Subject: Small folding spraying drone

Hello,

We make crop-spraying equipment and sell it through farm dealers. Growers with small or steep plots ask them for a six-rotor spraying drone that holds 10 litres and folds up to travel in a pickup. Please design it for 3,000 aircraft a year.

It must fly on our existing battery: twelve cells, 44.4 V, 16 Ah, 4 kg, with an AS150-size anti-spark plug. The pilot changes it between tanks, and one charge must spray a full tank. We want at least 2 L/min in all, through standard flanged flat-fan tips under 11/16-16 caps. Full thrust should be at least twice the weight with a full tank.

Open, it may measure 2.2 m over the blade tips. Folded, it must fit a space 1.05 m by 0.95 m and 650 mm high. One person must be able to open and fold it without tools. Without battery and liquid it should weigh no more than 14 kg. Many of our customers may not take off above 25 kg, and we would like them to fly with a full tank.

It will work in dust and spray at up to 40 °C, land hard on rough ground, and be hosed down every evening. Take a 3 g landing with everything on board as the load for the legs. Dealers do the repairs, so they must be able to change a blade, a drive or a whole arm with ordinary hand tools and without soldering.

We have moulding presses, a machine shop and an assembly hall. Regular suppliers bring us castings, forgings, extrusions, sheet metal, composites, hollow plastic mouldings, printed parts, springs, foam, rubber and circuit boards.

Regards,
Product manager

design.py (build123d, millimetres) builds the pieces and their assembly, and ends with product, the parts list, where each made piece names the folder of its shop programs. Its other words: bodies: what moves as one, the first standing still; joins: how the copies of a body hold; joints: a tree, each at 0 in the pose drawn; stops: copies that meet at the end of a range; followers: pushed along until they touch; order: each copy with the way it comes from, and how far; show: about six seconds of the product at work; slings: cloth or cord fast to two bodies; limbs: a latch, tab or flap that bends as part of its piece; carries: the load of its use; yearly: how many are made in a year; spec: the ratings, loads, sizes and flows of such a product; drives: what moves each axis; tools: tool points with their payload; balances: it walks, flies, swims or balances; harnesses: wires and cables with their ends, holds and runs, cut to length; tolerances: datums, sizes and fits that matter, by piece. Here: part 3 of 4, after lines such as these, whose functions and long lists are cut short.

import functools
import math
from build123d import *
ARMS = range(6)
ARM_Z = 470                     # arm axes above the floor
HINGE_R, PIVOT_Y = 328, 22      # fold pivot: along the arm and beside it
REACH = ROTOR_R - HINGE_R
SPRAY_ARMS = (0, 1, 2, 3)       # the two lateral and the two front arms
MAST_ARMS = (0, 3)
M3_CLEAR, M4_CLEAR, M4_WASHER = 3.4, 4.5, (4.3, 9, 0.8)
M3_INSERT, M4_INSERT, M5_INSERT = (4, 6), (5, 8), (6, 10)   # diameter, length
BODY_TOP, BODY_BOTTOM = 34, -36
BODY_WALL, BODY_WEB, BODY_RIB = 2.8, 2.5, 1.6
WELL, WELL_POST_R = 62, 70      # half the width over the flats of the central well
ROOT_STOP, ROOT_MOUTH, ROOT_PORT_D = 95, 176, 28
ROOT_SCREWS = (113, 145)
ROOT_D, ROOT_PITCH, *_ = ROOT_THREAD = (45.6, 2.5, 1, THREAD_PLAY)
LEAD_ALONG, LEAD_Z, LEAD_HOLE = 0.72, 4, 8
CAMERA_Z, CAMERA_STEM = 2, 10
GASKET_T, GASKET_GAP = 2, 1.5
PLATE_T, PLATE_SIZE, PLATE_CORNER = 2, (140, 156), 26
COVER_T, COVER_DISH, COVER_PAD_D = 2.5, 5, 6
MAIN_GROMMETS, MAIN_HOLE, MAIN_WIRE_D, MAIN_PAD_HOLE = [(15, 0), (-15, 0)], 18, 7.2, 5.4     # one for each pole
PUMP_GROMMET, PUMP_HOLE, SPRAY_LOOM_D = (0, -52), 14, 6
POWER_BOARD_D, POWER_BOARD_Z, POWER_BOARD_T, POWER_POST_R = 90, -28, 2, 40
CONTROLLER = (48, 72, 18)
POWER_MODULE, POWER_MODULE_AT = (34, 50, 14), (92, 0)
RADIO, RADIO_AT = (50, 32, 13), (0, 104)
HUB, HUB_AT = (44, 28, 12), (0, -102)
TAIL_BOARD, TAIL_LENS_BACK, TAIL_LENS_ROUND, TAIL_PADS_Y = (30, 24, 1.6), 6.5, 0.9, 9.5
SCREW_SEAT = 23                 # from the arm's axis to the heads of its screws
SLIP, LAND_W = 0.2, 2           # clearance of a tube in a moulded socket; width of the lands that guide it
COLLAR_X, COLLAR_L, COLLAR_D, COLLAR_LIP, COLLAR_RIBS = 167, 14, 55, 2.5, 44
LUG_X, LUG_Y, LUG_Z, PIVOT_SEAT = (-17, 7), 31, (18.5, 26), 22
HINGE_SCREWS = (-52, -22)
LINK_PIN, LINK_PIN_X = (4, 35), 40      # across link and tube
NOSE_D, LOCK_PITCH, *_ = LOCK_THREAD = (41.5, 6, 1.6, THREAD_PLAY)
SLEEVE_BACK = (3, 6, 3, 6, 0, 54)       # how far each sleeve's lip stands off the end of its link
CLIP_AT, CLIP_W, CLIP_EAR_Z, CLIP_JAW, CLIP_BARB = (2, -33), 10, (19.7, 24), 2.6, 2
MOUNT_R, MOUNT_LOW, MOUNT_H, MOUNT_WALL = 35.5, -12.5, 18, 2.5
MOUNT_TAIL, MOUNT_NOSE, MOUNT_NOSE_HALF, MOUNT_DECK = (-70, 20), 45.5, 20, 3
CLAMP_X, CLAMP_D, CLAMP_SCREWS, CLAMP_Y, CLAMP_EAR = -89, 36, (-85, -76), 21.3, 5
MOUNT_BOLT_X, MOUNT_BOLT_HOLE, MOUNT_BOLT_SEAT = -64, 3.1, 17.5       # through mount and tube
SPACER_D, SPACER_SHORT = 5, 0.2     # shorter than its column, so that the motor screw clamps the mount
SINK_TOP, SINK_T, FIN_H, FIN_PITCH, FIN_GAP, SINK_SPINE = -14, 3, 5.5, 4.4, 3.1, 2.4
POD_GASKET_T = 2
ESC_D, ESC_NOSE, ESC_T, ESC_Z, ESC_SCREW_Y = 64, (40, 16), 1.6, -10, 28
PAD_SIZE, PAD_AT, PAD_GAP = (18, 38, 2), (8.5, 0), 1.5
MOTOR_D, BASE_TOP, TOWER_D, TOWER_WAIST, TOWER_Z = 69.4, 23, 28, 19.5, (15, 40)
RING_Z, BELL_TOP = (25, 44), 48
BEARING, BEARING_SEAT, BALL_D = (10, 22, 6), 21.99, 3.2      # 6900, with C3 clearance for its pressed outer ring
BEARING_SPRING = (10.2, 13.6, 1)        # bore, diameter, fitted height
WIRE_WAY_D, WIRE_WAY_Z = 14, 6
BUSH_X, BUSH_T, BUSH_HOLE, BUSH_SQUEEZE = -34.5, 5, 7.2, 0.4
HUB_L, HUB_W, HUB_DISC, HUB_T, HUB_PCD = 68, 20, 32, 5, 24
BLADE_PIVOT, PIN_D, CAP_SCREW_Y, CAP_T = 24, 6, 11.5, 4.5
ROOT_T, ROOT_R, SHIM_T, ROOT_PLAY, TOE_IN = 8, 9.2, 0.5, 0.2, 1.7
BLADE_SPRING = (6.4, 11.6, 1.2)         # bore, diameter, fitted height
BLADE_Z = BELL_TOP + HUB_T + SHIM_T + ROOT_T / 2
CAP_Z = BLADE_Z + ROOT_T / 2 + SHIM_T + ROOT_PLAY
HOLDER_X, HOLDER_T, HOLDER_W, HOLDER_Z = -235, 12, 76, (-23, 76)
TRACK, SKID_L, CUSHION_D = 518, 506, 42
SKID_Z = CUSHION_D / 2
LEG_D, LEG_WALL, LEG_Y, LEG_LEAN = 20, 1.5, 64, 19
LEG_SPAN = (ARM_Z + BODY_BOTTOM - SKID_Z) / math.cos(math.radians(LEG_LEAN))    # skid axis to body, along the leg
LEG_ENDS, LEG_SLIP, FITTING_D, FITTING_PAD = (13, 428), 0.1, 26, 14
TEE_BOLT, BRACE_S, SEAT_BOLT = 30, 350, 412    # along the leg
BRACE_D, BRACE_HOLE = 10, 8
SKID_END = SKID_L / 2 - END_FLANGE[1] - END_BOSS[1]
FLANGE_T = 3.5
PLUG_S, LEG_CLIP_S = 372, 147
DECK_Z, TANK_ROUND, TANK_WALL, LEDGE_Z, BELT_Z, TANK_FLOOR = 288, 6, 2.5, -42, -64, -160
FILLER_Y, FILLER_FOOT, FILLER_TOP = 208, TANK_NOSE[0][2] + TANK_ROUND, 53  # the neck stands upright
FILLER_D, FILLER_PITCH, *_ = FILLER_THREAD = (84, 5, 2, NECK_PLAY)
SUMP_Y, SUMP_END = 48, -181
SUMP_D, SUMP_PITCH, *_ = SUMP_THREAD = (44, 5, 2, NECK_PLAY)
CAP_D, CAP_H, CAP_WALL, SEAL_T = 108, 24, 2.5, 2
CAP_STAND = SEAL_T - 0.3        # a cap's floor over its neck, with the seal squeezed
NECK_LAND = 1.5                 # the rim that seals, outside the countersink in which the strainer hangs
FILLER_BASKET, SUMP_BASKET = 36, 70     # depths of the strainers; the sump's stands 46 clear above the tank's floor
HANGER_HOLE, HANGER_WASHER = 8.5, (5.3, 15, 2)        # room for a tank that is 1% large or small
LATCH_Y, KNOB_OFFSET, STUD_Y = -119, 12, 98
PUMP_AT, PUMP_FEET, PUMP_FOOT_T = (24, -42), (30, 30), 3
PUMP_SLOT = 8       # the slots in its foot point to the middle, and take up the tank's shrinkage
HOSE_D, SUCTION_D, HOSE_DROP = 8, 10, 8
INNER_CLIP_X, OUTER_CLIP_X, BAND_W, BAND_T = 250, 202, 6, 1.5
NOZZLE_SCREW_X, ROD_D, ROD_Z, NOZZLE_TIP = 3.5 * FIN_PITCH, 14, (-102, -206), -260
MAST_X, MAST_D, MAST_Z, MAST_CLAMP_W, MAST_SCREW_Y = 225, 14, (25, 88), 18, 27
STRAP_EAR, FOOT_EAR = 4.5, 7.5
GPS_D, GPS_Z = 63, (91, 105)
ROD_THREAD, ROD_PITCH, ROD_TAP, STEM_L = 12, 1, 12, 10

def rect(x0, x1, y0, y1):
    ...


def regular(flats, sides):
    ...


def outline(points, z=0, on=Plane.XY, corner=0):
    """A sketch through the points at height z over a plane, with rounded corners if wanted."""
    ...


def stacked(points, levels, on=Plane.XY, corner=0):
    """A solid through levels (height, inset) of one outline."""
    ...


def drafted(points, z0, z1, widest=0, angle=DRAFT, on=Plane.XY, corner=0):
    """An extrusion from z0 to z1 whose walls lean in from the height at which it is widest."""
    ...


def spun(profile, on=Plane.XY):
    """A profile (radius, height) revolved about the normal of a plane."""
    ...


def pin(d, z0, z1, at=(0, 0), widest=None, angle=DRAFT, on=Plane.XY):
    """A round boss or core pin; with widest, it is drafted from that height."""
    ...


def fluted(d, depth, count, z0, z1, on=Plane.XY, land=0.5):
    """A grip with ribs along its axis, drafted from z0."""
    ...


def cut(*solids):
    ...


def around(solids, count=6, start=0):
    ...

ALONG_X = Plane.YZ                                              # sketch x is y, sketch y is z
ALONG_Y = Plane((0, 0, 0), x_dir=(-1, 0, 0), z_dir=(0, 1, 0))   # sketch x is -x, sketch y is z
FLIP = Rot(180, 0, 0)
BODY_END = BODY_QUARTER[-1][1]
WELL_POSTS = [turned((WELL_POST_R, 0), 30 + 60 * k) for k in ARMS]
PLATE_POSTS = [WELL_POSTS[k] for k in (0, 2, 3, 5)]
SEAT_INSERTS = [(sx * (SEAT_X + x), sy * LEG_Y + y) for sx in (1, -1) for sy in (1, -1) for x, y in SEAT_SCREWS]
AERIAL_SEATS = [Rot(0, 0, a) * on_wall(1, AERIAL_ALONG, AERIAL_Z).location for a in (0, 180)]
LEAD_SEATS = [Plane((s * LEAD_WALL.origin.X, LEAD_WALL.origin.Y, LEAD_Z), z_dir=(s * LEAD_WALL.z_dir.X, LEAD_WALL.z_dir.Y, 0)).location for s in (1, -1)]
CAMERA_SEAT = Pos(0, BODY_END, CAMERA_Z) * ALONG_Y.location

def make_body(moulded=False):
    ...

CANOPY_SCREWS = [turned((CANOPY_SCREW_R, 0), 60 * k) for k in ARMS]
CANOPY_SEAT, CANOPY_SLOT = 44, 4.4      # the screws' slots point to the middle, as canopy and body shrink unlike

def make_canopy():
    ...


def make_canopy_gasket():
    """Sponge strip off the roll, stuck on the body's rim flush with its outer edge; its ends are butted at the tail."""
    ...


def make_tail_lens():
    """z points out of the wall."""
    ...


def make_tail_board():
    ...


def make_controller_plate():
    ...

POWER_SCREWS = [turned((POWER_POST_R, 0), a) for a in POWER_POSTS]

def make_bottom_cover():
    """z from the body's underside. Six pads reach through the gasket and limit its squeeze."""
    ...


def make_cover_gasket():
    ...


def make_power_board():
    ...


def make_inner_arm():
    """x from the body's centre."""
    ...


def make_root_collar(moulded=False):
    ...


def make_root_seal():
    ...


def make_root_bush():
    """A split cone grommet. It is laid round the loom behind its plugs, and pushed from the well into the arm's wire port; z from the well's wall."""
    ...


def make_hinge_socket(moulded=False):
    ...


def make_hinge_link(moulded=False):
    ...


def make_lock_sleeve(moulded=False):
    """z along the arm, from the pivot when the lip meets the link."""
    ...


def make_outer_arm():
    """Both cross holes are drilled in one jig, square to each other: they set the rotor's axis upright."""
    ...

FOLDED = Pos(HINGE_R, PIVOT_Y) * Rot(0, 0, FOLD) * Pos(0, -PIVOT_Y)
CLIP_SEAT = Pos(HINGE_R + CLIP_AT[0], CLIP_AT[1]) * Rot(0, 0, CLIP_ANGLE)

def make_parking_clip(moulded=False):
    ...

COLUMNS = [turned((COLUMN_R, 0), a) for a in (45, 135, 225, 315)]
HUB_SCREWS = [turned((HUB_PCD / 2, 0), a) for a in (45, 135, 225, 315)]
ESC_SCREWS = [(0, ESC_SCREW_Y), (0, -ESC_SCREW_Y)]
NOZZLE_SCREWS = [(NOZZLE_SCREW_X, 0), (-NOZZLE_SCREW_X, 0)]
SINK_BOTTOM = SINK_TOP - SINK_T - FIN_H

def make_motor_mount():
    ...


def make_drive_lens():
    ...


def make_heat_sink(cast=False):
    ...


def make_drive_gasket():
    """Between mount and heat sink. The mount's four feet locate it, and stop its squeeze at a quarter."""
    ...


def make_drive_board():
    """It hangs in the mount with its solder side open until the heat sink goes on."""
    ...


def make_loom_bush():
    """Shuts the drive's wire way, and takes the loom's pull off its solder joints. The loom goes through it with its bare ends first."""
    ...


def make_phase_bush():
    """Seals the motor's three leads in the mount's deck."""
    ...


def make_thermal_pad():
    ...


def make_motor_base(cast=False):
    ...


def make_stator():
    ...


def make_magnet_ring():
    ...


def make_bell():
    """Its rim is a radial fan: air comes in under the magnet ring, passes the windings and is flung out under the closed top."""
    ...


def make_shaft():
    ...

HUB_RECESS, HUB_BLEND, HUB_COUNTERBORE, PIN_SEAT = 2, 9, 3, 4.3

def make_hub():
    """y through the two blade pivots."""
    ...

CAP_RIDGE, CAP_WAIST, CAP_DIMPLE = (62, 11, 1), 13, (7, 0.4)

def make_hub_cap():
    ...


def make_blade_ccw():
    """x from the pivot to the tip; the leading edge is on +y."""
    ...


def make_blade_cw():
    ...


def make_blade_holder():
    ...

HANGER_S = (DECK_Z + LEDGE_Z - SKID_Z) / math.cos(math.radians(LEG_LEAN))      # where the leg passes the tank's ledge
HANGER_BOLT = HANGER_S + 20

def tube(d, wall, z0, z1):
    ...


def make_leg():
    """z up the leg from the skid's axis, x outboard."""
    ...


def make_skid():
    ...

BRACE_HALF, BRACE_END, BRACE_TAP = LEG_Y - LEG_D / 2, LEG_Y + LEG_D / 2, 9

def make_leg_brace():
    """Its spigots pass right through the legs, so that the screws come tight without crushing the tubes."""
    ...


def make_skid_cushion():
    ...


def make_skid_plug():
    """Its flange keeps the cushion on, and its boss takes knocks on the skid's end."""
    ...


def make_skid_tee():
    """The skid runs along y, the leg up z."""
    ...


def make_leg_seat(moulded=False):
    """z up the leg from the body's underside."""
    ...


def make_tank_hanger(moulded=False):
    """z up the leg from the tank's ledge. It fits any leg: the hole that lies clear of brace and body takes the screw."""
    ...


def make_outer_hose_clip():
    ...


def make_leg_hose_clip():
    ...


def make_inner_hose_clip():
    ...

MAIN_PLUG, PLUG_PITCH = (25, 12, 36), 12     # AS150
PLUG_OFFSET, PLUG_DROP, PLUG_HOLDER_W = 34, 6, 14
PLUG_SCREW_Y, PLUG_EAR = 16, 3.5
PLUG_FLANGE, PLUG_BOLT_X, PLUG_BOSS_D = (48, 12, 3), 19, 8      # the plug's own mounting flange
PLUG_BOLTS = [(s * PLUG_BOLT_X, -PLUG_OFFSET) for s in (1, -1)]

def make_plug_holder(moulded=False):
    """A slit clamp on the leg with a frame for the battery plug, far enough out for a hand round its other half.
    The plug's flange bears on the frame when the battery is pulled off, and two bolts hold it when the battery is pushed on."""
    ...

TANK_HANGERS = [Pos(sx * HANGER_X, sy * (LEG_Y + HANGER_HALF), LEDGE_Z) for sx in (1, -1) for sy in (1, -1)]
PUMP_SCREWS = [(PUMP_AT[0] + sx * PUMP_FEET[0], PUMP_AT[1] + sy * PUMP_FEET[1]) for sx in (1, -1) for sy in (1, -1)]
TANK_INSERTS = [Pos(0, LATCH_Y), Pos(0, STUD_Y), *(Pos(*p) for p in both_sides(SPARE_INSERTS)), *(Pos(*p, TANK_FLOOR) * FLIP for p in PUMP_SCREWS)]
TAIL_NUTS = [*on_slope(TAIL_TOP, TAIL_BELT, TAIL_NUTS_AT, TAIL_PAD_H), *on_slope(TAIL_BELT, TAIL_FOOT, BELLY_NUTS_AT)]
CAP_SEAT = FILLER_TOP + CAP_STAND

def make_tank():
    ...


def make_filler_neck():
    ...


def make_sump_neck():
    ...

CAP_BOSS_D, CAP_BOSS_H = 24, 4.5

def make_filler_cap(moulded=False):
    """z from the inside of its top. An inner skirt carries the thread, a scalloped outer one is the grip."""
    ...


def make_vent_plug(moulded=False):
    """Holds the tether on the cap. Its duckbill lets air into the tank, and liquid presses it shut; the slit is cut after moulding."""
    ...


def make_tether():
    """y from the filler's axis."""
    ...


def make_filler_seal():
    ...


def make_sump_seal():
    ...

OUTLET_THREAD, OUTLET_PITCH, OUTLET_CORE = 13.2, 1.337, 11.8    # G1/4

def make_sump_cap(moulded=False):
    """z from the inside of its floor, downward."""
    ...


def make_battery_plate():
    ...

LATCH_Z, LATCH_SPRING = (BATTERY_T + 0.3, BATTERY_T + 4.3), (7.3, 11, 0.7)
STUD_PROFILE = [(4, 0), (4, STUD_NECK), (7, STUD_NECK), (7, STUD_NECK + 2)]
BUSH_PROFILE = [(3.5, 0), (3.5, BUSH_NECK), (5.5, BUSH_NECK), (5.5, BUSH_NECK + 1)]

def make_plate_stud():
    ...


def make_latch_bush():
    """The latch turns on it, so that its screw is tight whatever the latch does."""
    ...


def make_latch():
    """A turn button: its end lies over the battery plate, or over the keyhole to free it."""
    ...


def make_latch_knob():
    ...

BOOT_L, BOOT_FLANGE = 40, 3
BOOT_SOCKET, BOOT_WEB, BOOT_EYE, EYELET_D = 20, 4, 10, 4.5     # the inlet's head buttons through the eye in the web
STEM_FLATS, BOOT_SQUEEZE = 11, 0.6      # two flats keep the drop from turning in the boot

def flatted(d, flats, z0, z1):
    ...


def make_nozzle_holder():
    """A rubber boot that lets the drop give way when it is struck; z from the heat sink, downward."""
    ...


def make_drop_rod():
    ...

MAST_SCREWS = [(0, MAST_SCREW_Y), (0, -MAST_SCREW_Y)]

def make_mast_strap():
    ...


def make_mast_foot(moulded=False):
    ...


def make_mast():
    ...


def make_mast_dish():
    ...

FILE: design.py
# ---- Standard parts
HEADS = {3: (5.5, 5.7, 1.65, 2.5, 5.5), 4: (7, 7.6, 2.2, 3, 7), 5: (8.5, 9.5, 2.75, 4, 8)}     # cap head, button head and its height, key, nut


def hexagon(flats, z0, z1):
    return stacked(regular(flats, 6), [(z0, 0), (z1, 0)], Plane(Rot(0, 0, 30)))


@functools.cache
def make_screw(d, length, button=False):
    cap, dome, low, key, _ = HEADS[d]
    head = [(dome / 2, 0), (dome / 2, 0.15 * low), (0.42 * dome, 0.55 * low), (0.24 * dome, low)] if button else [(cap / 2, 0), (cap / 2, 0.9 * d), (0.45 * cap, d)]
    top = head[-1][1]
    with BuildPart() as screw:
        add(spun([(0, -length), (0.38 * d, -length), (d / 2, 0.12 * d - length), (d / 2, 0), *head, (0, top)]))
        cut(hexagon(key - 0.5 * button, 0.45 * top, top))
    return screw.part


@functools.cache
def make_locknut(d):
    with BuildPart() as nut:
        add([hexagon(HEADS[d][4], 0, 0.8 * d), pin(0.94 * HEADS[d][4], 0.8 * d, d + 1, widest=0.8 * d, angle=14)])
        cut(pin(d, 0, 9))
    return nut.part


def make_thin_nut(d, flats):
    with BuildPart() as nut:
        add(hexagon(flats, 0, d / 2))
        cut(pin(d, 0, 9))
    return nut.part


def make_washer(bore, d, t):
    return tube(d, (d - bore) / 2, 0, t)


def ball_track(play=0):
    return Pos(0, 0, BEARING[2] / 2) * Solid.make_torus(sum(BEARING[:2]) / 4, BALL_D / 2 + play)


def make_bearing_outer_ring():
    with BuildPart() as ring:
        add([make_washer(14.4, *BEARING[1:]), ball_track()])
    return ring.part


def make_bearing_inner_ring():
    with BuildPart() as ring:
        add(make_washer(BEARING[0], 13.8, BEARING[2]))
        cut(ball_track(0.03))
    return ring.part


def make_insert(size):
    return tube(size[0], 0.5, -size[1], 0)


def make_eyelet():
    """A flanged spacer: the screw comes tight on it when the rubber is squeezed by a sixth."""
    with BuildPart() as eyelet:
        add([pin(EYELET_D, 0, BOOT_FLANGE), pin(7, BOOT_FLANGE - 0.5, BOOT_FLANGE)])
        cut(pin(3.2, 0, BOOT_FLANGE))
    return eyelet.part


def make_tapping_screw():
    with BuildPart() as screw:
        add(spun([(0, -9.5), (0.3, -9.5), (1.45, -7.2), (1.45, 0), (2.75, 0), (2.75, 1.4), (1.8, 2.4), (0, 2.4)]))
        cut(*around([stacked(rect(-1.4, 1.4, -0.3, 0.3), [(1, 0), (3, 0)])], 4)[:2])
    return screw.part


PIN_L = 18


def make_dowel(d, length):
    with BuildPart() as dowel:
        Cylinder(d / 2, length, align=(Align.CENTER, Align.CENTER, Align.MIN))
        chamfer(dowel.edges().filter_by(GeomType.CIRCLE), d / 10)
    return dowel.part


GROMMET_GRIP = 4.5      # from the panel to the middle of the neck that grips the cable


def make_grommet(hole, bore, panel):
    """A sleeve grommet; z = 0 is the panel's outer face."""
    r, lip, neck, (z0, z1) = hole / 2, hole / 2 + 1.5, bore / 2, (GROMMET_GRIP - 1.5, GROMMET_GRIP + 1.5)
    with BuildPart() as grommet:
        add(spun([(neck, z0), (neck, z1), (neck + 2, z1), (lip - 0.5, 2), (lip, 0), (r, 0), (r, -panel), (r + 1, -panel), (r, -panel - 2), (r - 2, -panel - 2), (r - 2, 0)]))
    return grommet.part


# ---- Bought units
PORT_Z = 7
PORT_SIZES = {"Dupont 3": (8, 2.9, 6), "JST GH 4": (6.6, 4.5, 3), "JST GH 6": (9.2, 4.5, 3), "U.FL": (3.2, 3.2, 0.8), "lead": (6, 3, 0.5)}
# name: the side it faces in degrees, its place along that side, its kind
CONTROLLER_PORTS = {"m1": (0, 0, "Dupont 3"), "m2": (0, 11, "Dupont 3"), "m6": (0, -11, "Dupont 3"), "m3": (180, -11, "Dupont 3"), "m4": (180, 0, "Dupont 3"), "m5": (180, 11, "Dupont 3"),
                    "gps1": (0, 28, "JST GH 4"), "gps2": (180, -28, "JST GH 4"), "power": (0, -28, "JST GH 6"), "radio": (90, 0, "JST GH 6"),
                    "hub": (270, 16, "JST GH 4"), "pump": (270, 5, "Dupont 3"), "flow": (270, -5, "Dupont 3"), "lamp": (270, -16, "JST GH 4")}
POWER_PORTS = {"in": (90, 0, "lead"), "out": (270, 0, "JST GH 6")}
RADIO_PORTS = {"link": (270, 0, "JST GH 6"), "camera": (90, 0, "JST GH 4"), "aerial1": (0, 0, "U.FL"), "aerial2": (180, 0, "U.FL")}
HUB_PORTS = {"in": (90, -16, "JST GH 4"), **{f"spare{k}": (270, k * 12, "JST GH 4") for k in (-1, 0, 1)}}


def port(size, angle, along):
    """The mouth of a socket on a case; x points out."""
    return Rot(0, 0, angle) * Pos(size[angle // 90 % 2] / 2, along, PORT_Z)


def make_case(size, ports):
    with BuildPart() as case:
        with BuildSketch():
            RectangleRounded(*size[:2], 2)
        extrude(amount=size[2])
        chamfer(case.edges().group_by(Axis.Z)[-1], 1)
        for angle, along, kind in ports.values():
            with Locations(port(size, angle, along)):
                Box(2 * PORT_SIZES[kind][2], *PORT_SIZES[kind][:2], mode=Mode.SUBTRACT)
    return case.part


GPS_LEAD = (0, GPS_D / 2 + 5, GPS_Z[0] + 6)


def make_satellite_receiver():
    r, (z0, z1) = GPS_D / 2, GPS_Z
    with BuildPart() as puck:
        with BuildSketch(Plane.XZ):
            with BuildLine():
                Polyline((r - 9, z1), (r - 10, z1), (r - 10, z1 - 0.5), (r - 11, z1 - 0.5), (r - 11, z1), (0, z1), (0, z0), (r - 9, z0))
                Spline((r - 9, z0), (r - 3, z0 + 2.5), (r, z0 + 7.5), (r - 3, z1 - 1.8), (r - 9, z1))
            make_face()
        revolve(axis=Axis.Z)
        add(pin(9, r - 5, GPS_LEAD[1], (0, GPS_LEAD[2]), r - 5, 6, ALONG_Y))
    return puck.part


AERIAL_STEM, CAMERA_STEM_L = 7, 9


def make_aerial():
    """z out of the body's wall, y up."""
    down = Plane((0, 0, 28), z_dir=(0, -1, 0.08))
    with BuildPart() as aerial:
        add([pin(6, -AERIAL_STEM, 0), pin(13, 0, 8), pin(11, 8, 28)])
        add(spun([(0, -7), (5, -7), (6.5, -5.5), (6.5, 14), (5.8, 16), (3.6, 104), (2.5, 106), (0, 106)], down))
    return aerial.part


def make_camera():
    with BuildPart() as camera:
        add([pin(CAMERA_STEM, -CAMERA_STEM_L, 0), drafted(rect(-32, 32, -14, 14), 0, 22, angle=4, corner=9), pin(17, 22, 27), pin(13, 22, 24, (20, 0)), pin(13, 22, 24, (-20, 0))])
        cut(pin(12, 25.5, 27))
    return camera.part


def make_battery_plug():
    """Each contact stands deep in a bore of its own; the one that makes first does so through a resistor."""
    poles, mouth = [(s * PLUG_PITCH / 2, 0) for s in (1, -1)], -MAIN_PLUG[2] / 2
    with BuildPart() as plug:
        Box(*MAIN_PLUG)
        chamfer(plug.edges().filter_by(Axis.Z).group_by(Axis.X)[0], 2.5)
        with BuildSketch(Plane.XY.offset(PLUG_DROP + PLUG_HOLDER_W / 2)):
            SlotOverall(*PLUG_FLANGE[:2])
            with GridLocations(2 * PLUG_BOLT_X, 0, 2, 1):
                Circle(M3_CLEAR / 2, mode=Mode.SUBTRACT)
        extrude(amount=PLUG_FLANGE[2])
        cut(*(pin(10, mouth, 0, p) for p in poles))
        add([pin(7, mouth + 5, 0, p) for p in poles])
    return plug.part


PUMP_PORT, PUMP_LEAD = (46, 48, -30), (-61, 0, -27)


def make_pump():
    """z from the tank's floor; the 10 mm push-in inlet faces +y, the 8 mm outlet -y."""
    x, y, z = PUMP_PORT
    with BuildPart() as pump:
        with BuildSketch():
            RectangleRounded(76, 76, 6)
            with PolarLocations(math.hypot(*PUMP_FEET), 4, 45):
                SlotOverall(PUMP_SLOT, M4_CLEAR, mode=Mode.SUBTRACT)
        extrude(amount=-PUMP_FOOT_T)
        add([Pos(0, 0, -27) * spun([(0, -61), (19, -61), (22, -58), (22, 4), (24, 6), (24, 18), (0, 18)], ALONG_X), stacked(rect(-45, 18, -10, 10), [(-10, 0), (-3, 0)])])
        extrude(outline(rect(-25, 25, -52, -2), 18, ALONG_X, 9), 44, dir=(1, 0, 0))
        add([pin(18, -y, y, (-x, z), on=ALONG_Y), *(pin(6, 62, 63.5, (a, b - 27), on=ALONG_X) for a in (17, -17) for b in (17, -17))])
        cut(pin(HOSE_D, -y, y, (-x, z), on=ALONG_Y), pin(SUCTION_D, y - METER_STEM, y, (-x, z), on=ALONG_Y))
    return pump.part


def push_in(length, on, d=15):
    """One leg of a push-in fitting, with its release ring."""
    return spun([(0, 0), (d / 2 - 1.5, 0), (d / 2 - 1.5, length - 16), (d / 2, length - 14), (d / 2, length - 3), (d / 2 - 2, length - 3), (d / 2 - 2, length - 1.5), (d / 2 - 0.5, length - 1.5), (d / 2 - 0.5, length), (0, length)], on)


FITTING_L, TEE_STAND, TEE_ASIDE, PUMP_TEE_STEM = 24, 17, 11, 12


def make_pump_tee():
    """A run tee on a stem: z leads out of the pump, x is the branch."""
    with BuildPart() as tee:
        add([push_in(FITTING_L, Plane.XY), push_in(FITTING_L, ALONG_X, 14.6), pin(12, -PUMP_TEE_STEM, 0), pin(HOSE_D, -PUMP_TEE_STEM - 16, 0)])
        cut(pin(6, -40, 40), pin(5.6, 0, 40, on=ALONG_X))
    return tee.part

def make_side_tee():
    """A run tee with a fixing lug: the run along z, the branch along y."""
    with BuildPart() as tee:
        add([push_in(FITTING_L, Plane.XY), push_in(FITTING_L, Plane(FLIP)), push_in(FITTING_L, ALONG_Y, 14.6)])
        add([pin(8, BRACE_D / 2 - TEE_STAND, 4, (-TEE_ASIDE, 0), on=ALONG_X), stacked(rect(-3, 3, -TEE_ASIDE, 0), [(-3, 0), (3, 0)])])
        cut(pin(6, -40, 40), pin(5.6, 0, 40, on=ALONG_Y), pin(M3_CLEAR, -20, 20, (-TEE_ASIDE, 0), on=ALONG_X))
    return tee.part


ELBOW_DROP, METER_L, METER_STEM, METER_LEAD = 21, 52, 14, (20, 0, 16)


def make_sump_elbow():
    """z down from the sump cap's floor, as the cap's; it leads forward, and swivels on its threaded stud."""
    forward = Plane((0, 0, ELBOW_DROP), z_dir=(0, -1, 0))
    with BuildPart() as elbow:
        add([pin(OUTLET_THREAD, 1, 9), hexagon(17, 9, 11.5), pin(15.6, 11.5, ELBOW_DROP + 8), push_in(FITTING_L, forward, 18)])
        cut(pin(8, 0, ELBOW_DROP + 4.5), pin(7.6, 0, FITTING_L, on=forward))
    return elbow.part


def make_flow_meter():
    """z against the flow, from the mouth of the pump's inlet."""
    with BuildPart() as meter:
        add([spun([(0, -METER_STEM), (SUCTION_D / 2, -METER_STEM), (SUCTION_D / 2, 0), (13, 2), (13, 30), (7, 32), (0, 32)]), push_in(METER_L, Plane.XY, 18), stacked(rect(6, 20, -9, 9), [(6, 0), (26, 0)])])
        cut(pin(7.6, -METER_STEM, METER_L))
    return meter.part


def make_strainer(rim, depth):
    d, lip = rim - 2 * TANK_WALL - 0.6, rim / 2 - NECK_LAND
    with BuildPart() as basket:
        add(spun([(0, -depth), (d / 2 - 2, -depth), (d / 2, d / 2 - lip), (lip, 0), (d / 2 - 1, 0), (d / 2 - 3, 1 - depth), (0, 1 - depth)]))
        cut(*around([stacked(rect(d / 4, d, -d / 14, d / 14), [(4 - depth, 0), (-4, 0)])], 10))
    return basket.part


NOZZLE_INLET = Plane((0, 0, -92), z_dir=(-1, 0, 0.8))
INLET_L = 30


def make_nozzle_inlet():
    boot = SINK_BOTTOM - BOOT_L
    web, head, neck = boot + BOOT_SOCKET, boot + BOOT_SOCKET + BOOT_WEB, BOOT_EYE / 2
    with BuildPart() as inlet:
        add(spun([(0, head + 4), (neck - 1, head + 4), (neck + 1.5, head + 0.5), (neck + 1.5, head), (neck, head),
                  (neck, boot), (9.5, boot), (9.5, boot - 5), (8, boot - 7), (8, ROD_Z[0]), (0, ROD_Z[0])]))
        add([flatted(ROD_D, STEM_FLATS, boot, web), pin(ROD_THREAD, ROD_Z[0] - STEM_L, ROD_Z[0])])
        add(push_in(INLET_L, NOZZLE_INLET, 14))
        cut(pin(7, -130, -84))
        cut(pin(5, 1, 40, on=NOZZLE_INLET))
    return inlet.part


NOZZLE_SEAT, TIP_SEAT, TIP_FLANGE, TIP_D = NOZZLE_TIP + 18, NOZZLE_TIP + 9, (15, 2), 10
TIP_THREAD, TIP_PITCH = 17.5, 1.588     # 11/16-16, as on standard spray tips


def make_nozzle_body():
    """With the diaphragm valve that stops it dripping."""
    top, valve = ROD_Z[1], Plane((0, 0, ROD_Z[1] - 18), z_dir=(1, 0, 0))
    with BuildPart() as nozzle:
        add(pin(ROD_THREAD, top, top + STEM_L))
        add(spun([(0, top), (9, top), (9, top - 6), (8, top - 8), (8, NOZZLE_SEAT), (TIP_THREAD / 2, NOZZLE_SEAT), (TIP_THREAD / 2, TIP_SEAT), (0, TIP_SEAT)]))
        add([pin(14, 0, 10, on=valve), fluted(28, 2.5, 8, 9.5, 21, valve, 0.35), pin(19, 21, 30, on=valve)])
        cut(pin(6, NOZZLE_TIP, top + STEM_L))
    return nozzle.part


def make_nozzle_tip():
    """Its fan lies along x. It is aimed by its two flats, whichever way the body has come tight."""
    with BuildPart() as tip:
        add([pin(TIP_FLANGE[0], TIP_SEAT - TIP_FLANGE[1], TIP_SEAT), flatted(TIP_D, 8, NOZZLE_TIP, TIP_SEAT)])
        cut(pin(5, NOZZLE_TIP + 3, TIP_SEAT), pin(1.2, NOZZLE_TIP, TIP_SEAT), stacked(rect(-6, 6, -0.5, 0.5), [(NOZZLE_TIP, 0), (NOZZLE_TIP + 2, 0)]))
    return tip.part


def make_nozzle_cap():
    """A winged union nut, which clamps the tip's flange to the body."""
    with BuildPart() as cap:
        add(spun([(0, NOZZLE_SEAT), (12, NOZZLE_SEAT), (12, NOZZLE_TIP + 6.5), (10, NOZZLE_TIP + 4.5), (0, NOZZLE_TIP + 4.5)]))
        add(stacked(rect(-17, 17, -2, 2), [(TIP_SEAT, 0), (NOZZLE_SEAT - 1, 0)]))
        cut(pin(TIP_THREAD, TIP_SEAT - TIP_FLANGE[1], NOZZLE_SEAT), pin(TIP_D + SLIP, NOZZLE_TIP, NOZZLE_SEAT))
    return cap.part


# ---- Where the copies stand
CENTRE = Pos(0, 0, ARM_Z)
TO_X = ALONG_X.location
ROOTS = [CENTRE * Rot(0, 0, 60 * k) for k in ARMS]
HINGES = [root * Pos(HINGE_R, 0) for root in ROOTS]
CLIPS = [root * CLIP_SEAT for root in ROOTS]
LINKS = [root * FOLDED for root in ROOTS]
SLEEVES = [link * TO_X * Pos(0, 0, back) * Rot(0, 0, 360 * back / LOCK_PITCH) for link, back in zip(LINKS, SLEEVE_BACK)]
PODS = [link * Pos(REACH, 0) for link in LINKS]
DROPS = [PODS[k] for k in SPRAY_ARMS]
NOZZLES = [drop * Rot(0, 0, a) for drop, a in zip(DROPS, (0, 0, 180, 90))]
TIPS = [PODS[k] * Rot(0, 0, -60 * k) for k in SPRAY_ARMS]       # with the arms spread, every fan lies across the track
BLADES = [[pod_at * Pos(0, s * BLADE_PIVOT, BLADE_Z) * Rot(0, 0, 180 + s * TOE_IN) for s in (1, -1)] for pod_at in PODS]
MASTS = [Pos((ROOTS[k] * Pos(MAST_X, 0)).position) for k in MAST_ARMS]
SIDES = [Rot(0, 0, a) * Pos(TRACK / 2, 0, SKID_Z) * Rot(0, -LEG_LEAN, 0) for a in (0, 180)]
LEGS = [side * Pos(0, y) for side in SIDES for y in (LEG_Y, -LEG_Y)]
REAR_LEGS = LEGS[1:3]
SKIDS = [side * Rot(a, 0, 0) for side in SIDES for a in (90, -90)]
BRACE_ENDS = [side * Pos(0, 0, BRACE_S) * Rot(a, 0, 0) * Pos(0, 0, BRACE_END) for side in SIDES for a in (-90, 90)]
SIDE_TEES = [side * Pos(TEE_STAND, 0, BRACE_S) * turn * Pos(0, TEE_ASIDE) for side, turn in zip(SIDES, (Rot(), FLIP))]
LEG_CLIPS = [leg * Pos(0, 0, LEG_CLIP_S) * Rot(0, 0, 90) for leg in REAR_LEGS]
PLUG_HOLDER = REAR_LEGS[0] * Pos(0, 0, PLUG_S)
INNER_CLIPS = [ROOTS[k] * Pos(INNER_CLIP_X, 0) * TO_X for k in SPRAY_ARMS]
OUTER_CLIPS = [LINKS[k] * Pos(OUTER_CLIP_X, 0) * TO_X for k in SPRAY_ARMS]
GEAR_BOLTS = [leg * Pos(0, 0, s) * turn for leg in LEGS for s, turn in ((0, TO_X), (TEE_BOLT, TO_X))]
LEG_BOLTS = [leg * Pos(0, 0, s) * Rot(a, 0, 0) for s in (HANGER_BOLT, SEAT_BOLT) for leg, a in zip(LEGS, (-90, 90, -90, 90))]
TANK = Pos(0, 0, DECK_Z)
FILLER = TANK * Pos(0, FILLER_Y)
SUMP = TANK * Pos(0, SUMP_Y, SUMP_END) * FLIP
SUMP_CAP = SUMP * Pos(0, 0, CAP_STAND)
PUMP = TANK * Pos(*PUMP_AT, TANK_FLOOR)
PUMP_SEATS = [TANK * Pos(*p, TANK_FLOOR - PUMP_FOOT_T) * FLIP for p in PUMP_SCREWS]
METER = PUMP * Pos(*PUMP_PORT) * ALONG_Y.location * Rot(0, 0, -45)
PUMP_TEE = PUMP * Pos(PUMP_PORT[0], -PUMP_PORT[1] - PUMP_TEE_STEM, PUMP_PORT[2]) * Rot(90, 0, 0)
LATCH = TANK * Pos(0, LATCH_Y)
UNDER, DECK = CENTRE * Pos(0, 0, BODY_BOTTOM), CENTRE * Pos(0, 0, BODY_TOP)
COVER_FLOOR = UNDER * Pos(0, 0, -COVER_T - COVER_DISH)
POWER_BOARD = CENTRE * Pos(0, 0, POWER_BOARD_Z)
TAIL = CENTRE * Pos(0, -BODY_END) * Plane.XZ.location
TAIL_LAMP = TAIL * Pos(0, TAIL_BOARD[1] / 2, -TAIL_LENS_BACK - TAIL_BOARD[2])


def tight(thread, left=0.02):
    """The turn that takes up a moulded thread's play."""
    _, pitch, _, play = thread
    return Rot(0, 0, -360 * (play - left) / pitch)


def copies(piece, places, *within):
    """The piece at each place, and at each of the further places within it."""
    return [place * spot * piece for place in places for spot in within or [Pos()]]


if __name__ == "__main__":
    assembly = Compound(children=[
        CENTRE * make_body(),  # Body-1
        CENTRE * make_canopy(),  # Canopy-1
        DECK * make_canopy_gasket(),  # Canopy gasket-1
        *copies(make_insert(M3_INSERT), [DECK * Pos(*p) for p in CANOPY_SCREWS + PLATE_POSTS]),  # Top insert
        *copies(make_insert(M3_INSERT), [UNDER * Pos(*p) * FLIP for p in WELL_POSTS + SEAT_INSERTS]),  # Bottom insert
        *copies(make_screw(3, 16, True), [CENTRE * Pos(*p, CANOPY_SEAT) for p in CANOPY_SCREWS]),  # Canopy screw
        TAIL * make_tail_lens(),  # Tail lens-1
        TAIL_LAMP * make_tail_board(),  # Tail board-1
        DECK * make_controller_plate(),  # Controller plate-1
        *copies(make_screw(3, 8), [DECK * Pos(*p, PLATE_T) for p in PLATE_POSTS]),  # Plate screw
        DECK * Pos(0, 0, PLATE_T) * make_case(CONTROLLER, CONTROLLER_PORTS),  # Flight controller-1
        DECK * Pos(*POWER_MODULE_AT) * make_case(POWER_MODULE, POWER_PORTS),  # Power module-1
        DECK * Pos(*RADIO_AT) * make_case(RADIO, RADIO_PORTS),  # Radio receiver-1
        DECK * Pos(*HUB_AT) * make_case(HUB, HUB_PORTS),  # CAN hub-1
        *copies(make_aerial(), [CENTRE * seat for seat in AERIAL_SEATS]),  # Aerial
        *copies(make_thin_nut(6, 10), [CENTRE * seat * Pos(0, 0, -BODY_WALL - 0.1) * FLIP for seat in AERIAL_SEATS]),  # Aerial nut
        CENTRE * CAMERA_SEAT * make_camera(),  # Camera-1
        CENTRE * CAMERA_SEAT * Pos(0, 0, -BODY_WALL - 0.4) * FLIP * make_thin_nut(CAMERA_STEM, 16),  # Camera nut-1
        *copies(make_grommet(LEAD_HOLE, 3, 3), [CENTRE * seat for seat in LEAD_SEATS]),  # Lead grommet
        UNDER * make_bottom_cover(),  # Bottom cover-1
        UNDER * Pos(0, 0, -(GASKET_GAP + GASKET_T) / 2) * make_cover_gasket(),  # Cover gasket-1
        *copies(make_screw(3, 10), [UNDER * Pos(*p, -GASKET_GAP - COVER_T) * FLIP for p in WELL_POSTS]),  # Cover screw
        *copies(make_grommet(MAIN_HOLE, MAIN_WIRE_D, COVER_T), [COVER_FLOOR * Pos(*p) * FLIP for p in MAIN_GROMMETS]),  # Main grommet
        COVER_FLOOR * Pos(*PUMP_GROMMET) * FLIP * make_grommet(PUMP_HOLE, SPRAY_LOOM_D, COVER_T),  # Pump grommet-1
        POWER_BOARD * make_power_board(),  # Power board-1
        *copies(make_insert(M3_INSERT), [POWER_BOARD * Pos(*p) for p in POWER_SCREWS]),  # Cover insert
        *copies(make_screw(3, 8), [POWER_BOARD * Pos(*p, POWER_BOARD_T) for p in POWER_SCREWS]),  # Power board screw
        *copies(make_inner_arm(), ROOTS),  # Inner arm
        *copies(make_root_bush(), ROOTS, Pos(WELL, 0) * TO_X),  # Root bush
        *copies(make_root_collar(), ROOTS, Pos(COLLAR_X, 0) * TO_X * tight(ROOT_THREAD)),  # Root collar
        *copies(make_root_seal(), ROOTS, Pos(ROOT_MOUTH - 0.25, 0) * TO_X),  # Root seal
        *copies(make_screw(3, 8), ROOTS, *(Rot(a, 0, 0) * Pos(x, 0, SCREW_SEAT) for a in (0, 180) for x in ROOT_SCREWS)),  # Root screw
        *copies(make_hinge_socket(), HINGES),  # Hinge socket
        *copies(make_screw(3, 8, True), HINGES, *(Rot(a, 0, 0) * Pos(x, 0, SCREW_SEAT) for a in (0, 90, 180, 270) for x in HINGE_SCREWS)),  # Hinge screw
        *copies(make_screw(4, 55), HINGES, Pos(0, PIVOT_Y, PIVOT_SEAT + M4_WASHER[2])),  # Pivot bolt
        *copies(make_washer(*M4_WASHER), HINGES, Pos(0, PIVOT_Y, PIVOT_SEAT)),  # Pivot washer
        *copies(make_locknut(4), HINGES, Pos(0, PIVOT_Y, -LUG_Z[1]) * FLIP),  # Pivot nut
        *copies(make_parking_clip(), CLIPS),  # Parking clip
        *copies(make_screw(3, 55), CLIPS, Pos(0, 0, CLIP_EAR_Z[1])),  # Clip bolt
        *copies(make_locknut(3), CLIPS, FLIP * Pos(0, 0, CLIP_EAR_Z[1])),  # Clip nut
        *copies(make_hinge_link(), LINKS),  # Hinge link
        *copies(make_lock_sleeve(), SLEEVES),  # Lock sleeve
        *copies(make_outer_arm(), LINKS),  # Outer arm
        *copies(make_dowel(*LINK_PIN), LINKS, Pos(LINK_PIN_X, -LINK_PIN[1] / 2) * ALONG_Y.location),  # Link pin
        *copies(make_loom_bush(), PODS, Pos(BUSH_X - BUSH_T / 2, 0, WIRE_WAY_Z) * TO_X),  # Loom bush
        *copies(make_phase_bush(), PODS, Pos(0, 0, MOUNT_H - MOUNT_DECK)),  # Phase bush
        *copies(make_motor_mount(), PODS),  # Motor mount
        *copies(make_screw(3, 40), PODS, Pos(MOUNT_BOLT_X, 0, MOUNT_BOLT_SEAT)),  # Mount bolt
        *copies(make_locknut(3), PODS, FLIP * Pos(MOUNT_BOLT_X, 0, MOUNT_BOLT_SEAT)),  # Mount nut
        *copies(make_screw(3, 16), PODS, *(Pos(x, s * CLAMP_Y, CLAMP_EAR) for x in CLAMP_SCREWS for s in (1, -1))),  # Clamp screw
        *copies(make_locknut(3), PODS, *(FLIP * Pos(x, s * CLAMP_Y, CLAMP_EAR) for x in CLAMP_SCREWS for s in (1, -1))),  # Clamp nut
        *copies(make_drive_lens(), PODS),  # Drive lens
        *copies(make_heat_sink(), PODS),  # Heat sink
        *copies(make_drive_gasket(), PODS, Pos(0, 0, (SINK_TOP + MOUNT_LOW - POD_GASKET_T) / 2)),  # Drive gasket
        *copies(make_washer(3.2, SPACER_D, MOUNT_H - SINK_TOP - SPACER_SHORT), PODS, *(Pos(*p, SINK_TOP) for p in COLUMNS)),  # Motor spacer
        *copies(make_screw(3, 40), PODS, *(Pos(*p, SINK_TOP - SINK_T) * FLIP for p in COLUMNS)),  # Motor screw
        *copies(make_drive_board(), PODS, Pos(0, 0, ESC_Z)),  # Drive board
        *copies(make_thermal_pad(), PODS, Pos(*PAD_AT, ESC_Z - PAD_GAP + PAD_SIZE[2] / 2)),  # Thermal pad
        *copies(make_tapping_screw(), PODS, *(Pos(*p, ESC_Z) * FLIP for p in ESC_SCREWS)),  # Drive board screw
        *copies(make_motor_base(), PODS),  # Motor base
        *copies(make_stator(), PODS),  # Stator
        *copies(make_bearing_outer_ring(), PODS, Pos(0, 0, TOWER_Z[0]), Pos(0, 0, TOWER_Z[1] - BEARING[2])),  # Bearing outer ring
        *copies(make_bearing_inner_ring(), PODS, Pos(0, 0, TOWER_Z[0]), Pos(0, 0, TOWER_Z[1] - BEARING[2])),  # Bearing inner ring
        *copies(make_washer(*BEARING_SPRING), PODS, Pos(0, 0, TOWER_Z[1])),  # Bearing spring
        *copies(make_magnet_ring(), PODS),  # Magnet ring
        *copies(make_bell(), PODS),  # Bell
        *copies(make_shaft(), PODS),  # Shaft
        *copies(make_washer(4.3, 12, 1), PODS, Pos(0, 0, TOWER_Z[0]) * FLIP),  # Shaft washer
        *copies(make_screw(4, 8), PODS, Pos(0, 0, TOWER_Z[0] - 1) * FLIP),  # Shaft screw
        *copies(make_hub(), PODS, Pos(0, 0, BELL_TOP)),  # Hub
        *copies(make_screw(3, 8), PODS, *(Pos(*p, BELL_TOP + HUB_T - HUB_COUNTERBORE) for p in HUB_SCREWS)),  # Hub screw
        *copies(make_dowel(PIN_D, PIN_L), PODS, *(Pos(0, s * BLADE_PIVOT, BELL_TOP + 0.2) for s in (1, -1))),  # Blade pin
        *copies(make_washer(PIN_D + 0.2, 16, SHIM_T), PODS, *(Pos(0, s * BLADE_PIVOT, z) for z in (BELL_TOP + HUB_T, BLADE_Z + ROOT_T / 2) for s in (1, -1))),  # Blade washer
        *copies(make_washer(*BLADE_SPRING), PODS, *(Pos(0, s * BLADE_PIVOT, CAP_Z - ROOT_PLAY) for s in (1, -1))),  # Blade spring
        *copies(make_blade_cw(), sum(BLADES[0::2], [])),  # Blade CW
        *copies(make_blade_ccw(), sum(BLADES[1::2], [])),  # Blade CCW
        *copies(make_hub_cap(), PODS, Pos(0, 0, CAP_Z)),  # Hub cap
        *copies(make_screw(3, 12, True), PODS, *(Pos(0, s * CAP_SCREW_Y, CAP_Z + CAP_T + CAP_RIDGE[2]) for s in (1, -1))),  # Hub cap screw
        *copies(make_blade_holder(), PODS, Pos(HOLDER_X, 0) * TO_X),  # Blade holder
        *copies(make_nozzle_holder(), DROPS, Pos(0, 0, SINK_BOTTOM) * FLIP),  # Nozzle holder
        *copies(make_eyelet(), DROPS, *(Pos(*p, SINK_BOTTOM) * FLIP for p in NOZZLE_SCREWS)),  # Nozzle spacer
        *copies(make_screw(3, 8), DROPS, *(Pos(*p, SINK_BOTTOM - BOOT_FLANGE) * FLIP for p in NOZZLE_SCREWS)),  # Nozzle screw
        *copies(make_nozzle_inlet(), DROPS),  # Nozzle inlet
        *copies(make_drop_rod(), DROPS),  # Drop rod
        *copies(make_nozzle_body(), NOZZLES),  # Nozzle body
        *copies(make_nozzle_tip(), TIPS),  # Nozzle tip
        *copies(make_nozzle_cap(), NOZZLES),  # Nozzle cap
        *copies(make_inner_hose_clip(), INNER_CLIPS),  # Inner hose clip
        *copies(make_outer_hose_clip(), OUTER_CLIPS),  # Outer hose clip
        *copies(make_leg_hose_clip(), LEG_CLIPS),  # Leg hose clip
        *copies(make_mast_foot(), MASTS),  # Mast foot
        *copies(make_mast_strap(), MASTS, FLIP),  # Mast strap
        *copies(make_screw(3, 12), MASTS, *(FLIP * Pos(*p, STRAP_EAR) for p in MAST_SCREWS)),  # Mast screw
        *copies(make_mast(), MASTS),  # Mast
        *copies(make_mast_dish(), MASTS),  # Mast dish
        *copies(make_satellite_receiver(), MASTS),  # Satellite receiver
        *copies(make_leg_seat(), LEGS, Pos(0, 0, LEG_SPAN)),  # Leg seat
        *copies(make_screw(3, 10), [UNDER * Pos(*p, -FLANGE_T) * FLIP for p in SEAT_INSERTS]),  # Seat screw
        *copies(make_leg(), LEGS),  # Leg
        *copies(make_screw(3, 35), LEG_BOLTS, Pos(0, 0, FITTING_PAD)),  # Leg bolt
        *copies(make_locknut(3), LEG_BOLTS, FLIP * Pos(0, 0, FITTING_PAD)),  # Leg nut
        *copies(make_leg_brace(), SIDES, Pos(0, 0, BRACE_S) * Rot(90, 0, 0)),  # Leg brace
        *copies(make_washer(*M4_WASHER), BRACE_ENDS),  # Brace washer
        *copies(make_screw(4, 8), BRACE_ENDS, Pos(0, 0, M4_WASHER[2])),  # Brace screw
        *copies(make_skid_tee(), LEGS),  # Skid tee
        *copies(make_screw(3, 35), GEAR_BOLTS, Pos(0, 0, FITTING_PAD)),  # Tee bolt
        *copies(make_locknut(3), GEAR_BOLTS, FLIP * Pos(0, 0, FITTING_PAD)),  # Tee nut
        *copies(make_skid(), SKIDS[::2]),  # Skid
        *copies(make_skid_cushion(), SKIDS),  # Skid cushion
        *copies(make_skid_plug(), SKIDS, Pos(0, 0, SKID_END)),  # Skid plug
        PLUG_HOLDER * make_plug_holder(),  # Plug holder-1
        PLUG_HOLDER * Pos(PLUG_EAR, PLUG_SCREW_Y) * TO_X * make_screw(3, 12),  # Plug holder screw-1
        PLUG_HOLDER * Pos(-PLUG_EAR, PLUG_SCREW_Y) * TO_X * FLIP * make_locknut(3),  # Plug holder nut-1
        PLUG_HOLDER * Pos(0, -PLUG_OFFSET, -PLUG_DROP) * make_battery_plug(),  # Battery plug-1
        *copies(make_screw(3, 16), [PLUG_HOLDER * Pos(*p) * FLIP for p in PLUG_BOLTS]),  # Plug bolt
        *copies(make_locknut(3), [PLUG_HOLDER * Pos(*p, PLUG_HOLDER_W / 2 + PLUG_FLANGE[2]) for p in PLUG_BOLTS]),  # Plug nut
        *copies(make_tank_hanger(), LEGS, Pos(0, 0, HANGER_S)),  # Tank hanger
        *copies(make_washer(*HANGER_WASHER), [TANK * seat for seat in TANK_HANGERS], Pos(0, 0, FLANGE_T)),  # Hanger washer
        *copies(make_screw(5, 14, True), [TANK * seat for seat in TANK_HANGERS], Pos(0, 0, FLANGE_T + HANGER_WASHER[2])),  # Hanger screw
        TANK * make_tank(),  # Tank-1
        *copies(make_insert(M4_INSERT), [TANK * seat for seat in TANK_INSERTS]),  # Tank insert
        *copies(make_insert(M5_INSERT), [TANK * seat for seat in TANK_HANGERS]),  # Hanger insert
        *copies(make_insert(M4_INSERT), [TANK * seat for seat in TAIL_NUTS]),  # Tail nut
        FILLER * Pos(0, 0, FILLER_TOP) * make_filler_neck(),  # Filler neck-1
        SUMP * make_sump_neck(),  # Sump neck-1
        FILLER * Pos(0, 0, FILLER_TOP) * make_strainer(FILLER_D, FILLER_BASKET),  # Filler strainer-1
        FILLER * Pos(0, 0, CAP_SEAT - SEAL_T) * make_filler_seal(),  # Filler seal-1
        FILLER * Pos(0, 0, CAP_SEAT) * make_filler_cap(),  # Filler cap-1
        FILLER * Pos(0, 0, CAP_SEAT + CAP_WALL + CAP_BOSS_H) * make_vent_plug(),  # Vent plug-1
        FILLER * make_tether(),  # Tether-1
        SUMP * make_strainer(SUMP_D, SUMP_BASKET),  # Sump strainer-1
        SUMP_CAP * Pos(0, 0, -SEAL_T) * make_sump_seal(),  # Sump seal-1
        SUMP_CAP * tight(SUMP_THREAD, 0.15) * make_sump_cap(),  # Sump cap-1
        SUMP_CAP * make_sump_elbow(),  # Sump elbow-1
        METER * make_flow_meter(),  # Flow meter-1
        PUMP * make_pump(),  # Pump-1
        *copies(make_washer(*M4_WASHER), PUMP_SEATS),  # Pump washer
        *copies(make_screw(4, 10), PUMP_SEATS, Pos(0, 0, M4_WASHER[2])),  # Pump screw
        PUMP_TEE * make_pump_tee(),  # Pump tee-1
        *copies(make_side_tee(), SIDE_TEES),  # Side tee
        *copies(make_screw(3, 25), SIDE_TEES, Pos(4, -TEE_ASIDE) * TO_X),  # Side tee screw
        TANK * make_battery_plate(),  # Battery plate-1
        TANK * Pos(0, STUD_Y) * make_plate_stud(),  # Plate stud-1
        TANK * Pos(0, STUD_Y, STUD_PROFILE[-1][1]) * make_screw(4, 12, True),  # Stud screw-1
        LATCH * make_latch(),  # Latch-1

        LATCH * Pos(0, KNOB_OFFSET, LATCH_Z[1]) * make_latch_knob(),  # Latch knob-1
        LATCH * Pos(0, 0, LATCH_Z[1]) * make_washer(*LATCH_SPRING),  # Latch washer-1
        LATCH * make_latch_bush(),  # Latch bush-1
        LATCH * Pos(0, 0, BUSH_PROFILE[-1][1]) * make_screw(4, 14, True),  # Latch screw-1
    ])


# ---- The product
def point(place, *local):
    return [round(v, 3) for v in (place * Pos(*local)).position]


def way(place, *local):
    return [round(v, 6) for v in (place * Pos(*local)).position - place.position]


def one(name, k=0):
    return f"{name}-{k + 1}"


def some(name, count, k=0):
    """The k-th lot of so many copies."""
    return [one(name, k * count + i) for i in range(count)]


def blade(k, i):
    return one("Blade CCW" if k % 2 else "Blade CW", k // 2 * 2 + i)


UP, DOWN = [0, 0, 1], [0, 0, -1]
BLACK, ANODISED = "#2b2e33 plastic", "black anodised"
MADE = {
    ("PA6-GF30", BLACK): ["Body", "Bottom cover", "Root collar", "Hinge socket", "Hinge link", "Lock sleeve", "Motor mount", "Leg seat", "Skid tee", "Tank hanger", "Mast foot", "Mast strap", "Mast dish", "Latch", "Plug holder"],
    ("PA6", BLACK): ["Parking clip"],
    ("TPU", BLACK): ["Inner hose clip", "Outer hose clip", "Leg hose clip"],
    ("ABS", "#0b6bd3 paint"): ["Canopy"],
    ("PC", "clear"): ["Tail lens", "Drive lens"],
    ("PA6-GF30", "#565c66 plastic"): ["Blade CW", "Blade CCW"],
    ("PP", BLACK): ["Filler cap", "Sump cap"],
    ("HDPE", "#dcc58a plastic"): ["Tank", "Filler neck", "Sump neck"],
    ("silicone", "black rubber"): ["Cover gasket", "Drive gasket"],
    ("rubber EPDM", "black rubber"): ["Root seal", "Loom bush", "Phase bush", "Vent plug", "Nozzle holder", "Skid plug", "Tether", "Filler seal", "Sump seal"],
    ("foam", "#1f2022 foam"): ["Blade holder"],
    ("foam", "#c9b286 foam"): ["Skid cushion"],
    ("aluminium 6061-T6", "#3b393d anodised"): ["Inner arm"],
    ("aluminium 7075-T6", ANODISED): ["Leg", "Skid"],
    ("aluminium 6061-T6", ANODISED): ["Leg brace", "Drop rod", "Mast", "Bell", "Hub", "Hub cap"],
    ("aluminium A380", "#26282c paint"): ["Heat sink", "Motor base"],
    ("aluminium 5052-H32", ANODISED): ["Battery plate"],
    ("stainless steel 303", "stainless steel"): ["Shaft", "Plate stud", "Latch bush", "Latch knob"],
    ("phenolic laminate", "black plastic"): ["Controller plate"],
    ("FR4", "black plastic"): ["Power board"], ("FR4", "green plastic"): ["Drive board"], ("FR4", "white plastic"): ["Tail board"],
}
# Bolts have locknuts, screws are set with thread locker, and the threads of drop rods and sump elbow with sealant
STANDARD = {
    "TAPPING 2.9x9.5": ["Drive board screw"], "ISO4762 M3x8": ["Root screw", "Plate screw", "Power board screw", "Hub screw", "Nozzle screw"],
    "ISO4762 M3x10": ["Cover screw", "Seat screw"], "ISO4762 M3x12": ["Mast screw", "Plug holder screw"], "ISO4762 M3x16": ["Clamp screw", "Plug bolt"], "ISO4762 M3x25": ["Side tee screw"],
    "ISO4762 M3x35": ["Leg bolt", "Tee bolt"], "ISO4762 M3x40": ["Motor screw", "Mount bolt"], "ISO4762 M3x55": ["Clip bolt"],
    "ISO7380 M3x8": ["Hinge screw"], "ISO7380 M3x12": ["Hub cap screw"], "ISO7380 M3x16": ["Canopy screw"],
    "ISO4762 M4x8": ["Shaft screw", "Brace screw"], "ISO4762 M4x10": ["Pump screw"], "ISO4762 M4x55": ["Pivot bolt"], "ISO7380 M5x14": ["Hanger screw"],
    "ISO7380 M4x12": ["Stud screw"], "ISO7380 M4x14": ["Latch screw"], "ISO10511 M3": ["Clip nut", "Clamp nut", "Mount nut", "Leg nut", "Tee nut", "Plug holder nut", "Plug nut"], "ISO10511 M4": ["Pivot nut"],
    "ISO4035 M6": ["Aerial nut"], "ISO4035 M10x0.75": ["Camera nut"],      # panel nuts of these sizes come with aerial and camera
    "ISO7089 M4": ["Pivot washer", "Brace washer", "Pump washer"], "ISO2338 6x18": ["Blade pin"], "ISO2338 4x35": ["Link pin"],
    "INSERT M3x6": ["Top insert", "Bottom insert", "Cover insert"], "INSERT M4x8": ["Tank insert", "Tail nut"], "INSERT M5x10": ["Hanger insert"], "BEARING 6900": ["Bearing outer ring", "Bearing inner ring"],
}
MOTOR = "frameless brushless outrunner motor 6215, 180 rpm/V, 48 V, 25 A, 66 A peak, varnished"
BOUGHT = {      # what it is sold as, material, finish, grams
    "Stator": (MOTOR, "electrical steel M270-35A", "copper", 215),
    "Magnet ring": (MOTOR, "mild steel S235", "#26282c paint", 78),
    "Outer arm": ("roll-wrapped carbon fibre tube 30 x 27, cut to length and cross-drilled", "carbon fibre", "#2a2d32 plastic", 67),
    "Shaft washer": ("large washer ISO 7093 M4, stainless", "stainless steel 304", "stainless steel", 0.8),
    "Latch washer": ("wave spring 7.3 x 11, 1.5 free, 40 N at 0.7", "stainless spring steel 301", "stainless steel", 0.1),
    "Hanger washer": ("thick washer DIN 7349 M5, stainless", "stainless steel 304", "stainless steel", 2.4),
    "Motor spacer": ("round spacer 3.2 x 5 x 31.8, aluminium", "aluminium 6061-T6", "aluminium", 1),
    "Bearing spring": ("wave spring 10.2 x 13.6, 2 free, 30 N at 1", "stainless spring steel 301", "stainless steel", 0.2),
    "Blade spring": ("wave spring 6.4 x 11.6, 2.2 free, 60 N at 1.2", "stainless spring steel 301", "stainless steel", 0.3),
    "Blade washer": ("PTFE shim washer 6 x 16 x 0.5", "PTFE", "grey plastic", 0.2),
    "Thermal pad": ("soft insulating thermal pad 2 mm, self-adhesive, 6 W/mK, 40 Shore 00", "silicone", "grey rubber", 4),
    "Flight controller": ("agricultural flight controller with gyros, accelerometers and barometer, 5 V 2 W", "aluminium 6061-T6", ANODISED, 87),
    "Power module": ("power module, 12S in, 5 V 3 A out, reports the battery's voltage by I2C", "aluminium 6061-T6", "aluminium", 41),
    "Radio receiver": ("radio receiver 2.4 GHz with video link, 5 V 2 W", "ABS", "dark grey plastic", 25),
    "CAN hub": ("CAN hub, four ports, 5 V", "ABS", "dark grey plastic", 16),
    "Satellite receiver": ("GNSS receiver with compass, CAN, 5 V 0.5 W, with lead", "ASA", "white plastic", 45),
    "Aerial": ("elbow aerial 2.4 GHz with bulkhead stem and lead", "ABS", BLACK, 14),
    "Camera": ("sealed pilot's camera with two lamps, 5 V 2 W, with lead", "ABS", BLACK, 45),
    "Battery plug": ("anti-spark plug with mounting flange, AS150 size, two poles, with precharge resistor, 500 V 90 A", "PA6", "yellow plastic", 22),
    "Canopy gasket": ("self-adhesive closed-cell EPDM foam strip 3 x 2.4, cut to length", "foam", "#1f2022 foam", 1.5),
    "Root bush": ("split rubber cone grommet 28 x 7", "rubber EPDM", "black rubber", 5),
    "Lead grommet": ("rubber sleeve grommet 8 x 3", "rubber EPDM", "black rubber", 0.4),
    "Main grommet": ("rubber sleeve grommet 18 x 7", "rubber EPDM", "black rubber", 2),
    "Pump grommet": ("rubber sleeve grommet 14 x 6", "rubber EPDM", "black rubber", 1),
    "Pump": ("brushless diaphragm pump with driver, 48 V 60 W, 5 L/min, 0.35 MPa, IP67", "PP", BLACK, 338),
    "Flow meter": ("turbine flow meter 0.3 to 6 L/min, 5 V, 10 mm stem and push-in", "acetal (POM)", BLACK, 35),
    "Sump elbow": ("swivel push-in elbow G1/4 to 10 mm", "acetal (POM)", BLACK, 14),
    "Pump tee": ("push-in run tee with stem, 8 mm", "acetal (POM)", BLACK, 10),
    "Side tee": ("push-in tee with fixing lug, 8 mm", "acetal (POM)", BLACK, 13),
    "Filler strainer": ("basket strainer 78 mm, 30 mesh", "PP", "white plastic", 14),
    "Sump strainer": ("basket strainer 38 x 70, 50 mesh", "PP", "white plastic", 7),
    "Nozzle spacer": ("flanged spacer 3.2 x 4.5 x 3, stainless", "stainless steel 304", "stainless steel", 0.3),
    "Nozzle inlet": ("nozzle drop head with flatted button stem and 8 mm push-in inlet", "PA6", BLACK, 14),
    "Nozzle body": ("nozzle body with anti-drip valve, for 14 mm tube", "PA6", BLACK, 22),
    "Nozzle tip": ("flanged spray tip, 110 degree flat fan, size 015", "acetal (POM)", "#1fb58c plastic", 1),
    "Nozzle cap": ("winged nozzle cap 11/16-16", "acetal (POM)", "#1fb58c plastic", 5),
}


def thread(male, d, pitch, start, end):
    return {"male": male, "d": d, "pitch": pitch, "from": [0, 0, start], "to": [0, 0, end]}


THREADS = {
    "Sump cap": [thread(False, OUTLET_THREAD, OUTLET_PITCH, 0, 9)],
    "Sump elbow": [thread(True, OUTLET_THREAD, OUTLET_PITCH, 1, 9)],
    "Drop rod": [thread(False, ROD_THREAD, ROD_PITCH, z, z + s * ROD_TAP) for z, s in zip(ROD_Z, (-1, 1))],
    "Nozzle inlet": [thread(True, ROD_THREAD, ROD_PITCH, ROD_Z[0], ROD_Z[0] - STEM_L)],
    "Nozzle body": [thread(True, ROD_THREAD, ROD_PITCH, ROD_Z[1], ROD_Z[1] + STEM_L), thread(True, TIP_THREAD, TIP_PITCH, NOZZLE_SEAT, TIP_SEAT)],
    "Nozzle cap": [thread(False, TIP_THREAD, TIP_PITCH, NOZZLE_SEAT, TIP_SEAT - TIP_FLANGE[1])],
    "Aerial": [thread(True, 6, 1, 0, -AERIAL_STEM)],
    "Camera": [thread(True, CAMERA_STEM, 0.75, 0, -CAMERA_STEM_L)],
}
pieces = {name: {"folder": name.lower().replace(" ", "_"), "material": material, "finish": finish} for (material, finish), names in MADE.items() for name in names}
pieces |= {name: {"bought": sold, **({"finish": "stainless steel"} if sold[:3] in ("ISO", "DIN") else {})} for sold, names in STANDARD.items() for name in names}
pieces |= {name: dict(zip(("bought", "material", "finish", "grams"), facts)) for name, facts in BOUGHT.items()}
for name, listed in THREADS.items():
    pieces[name]["threads"] = listed

bodies = {"frame": ["Body-1"], "latch": ["Latch-1", "Latch knob-1"], "filler cap": ["Filler cap-1", "Filler seal-1", "Vent plug-1"]}
joints = [
    {"name": "latch", "type": "hinge", "on": "frame", "moves": "latch", "at": point(LATCH, 0, 0, 3), "axis": UP, "holds_by": ["Latch washer-1", "Latch-1"]},
    {"name": "filler cap", "type": "screw", "on": "frame", "moves": "filler cap", "at": point(FILLER, 0, 0, FILLER_TOP), "axis": UP, "pitch": FILLER_PITCH, "range": [0, 1800], "comes_out": True},
]
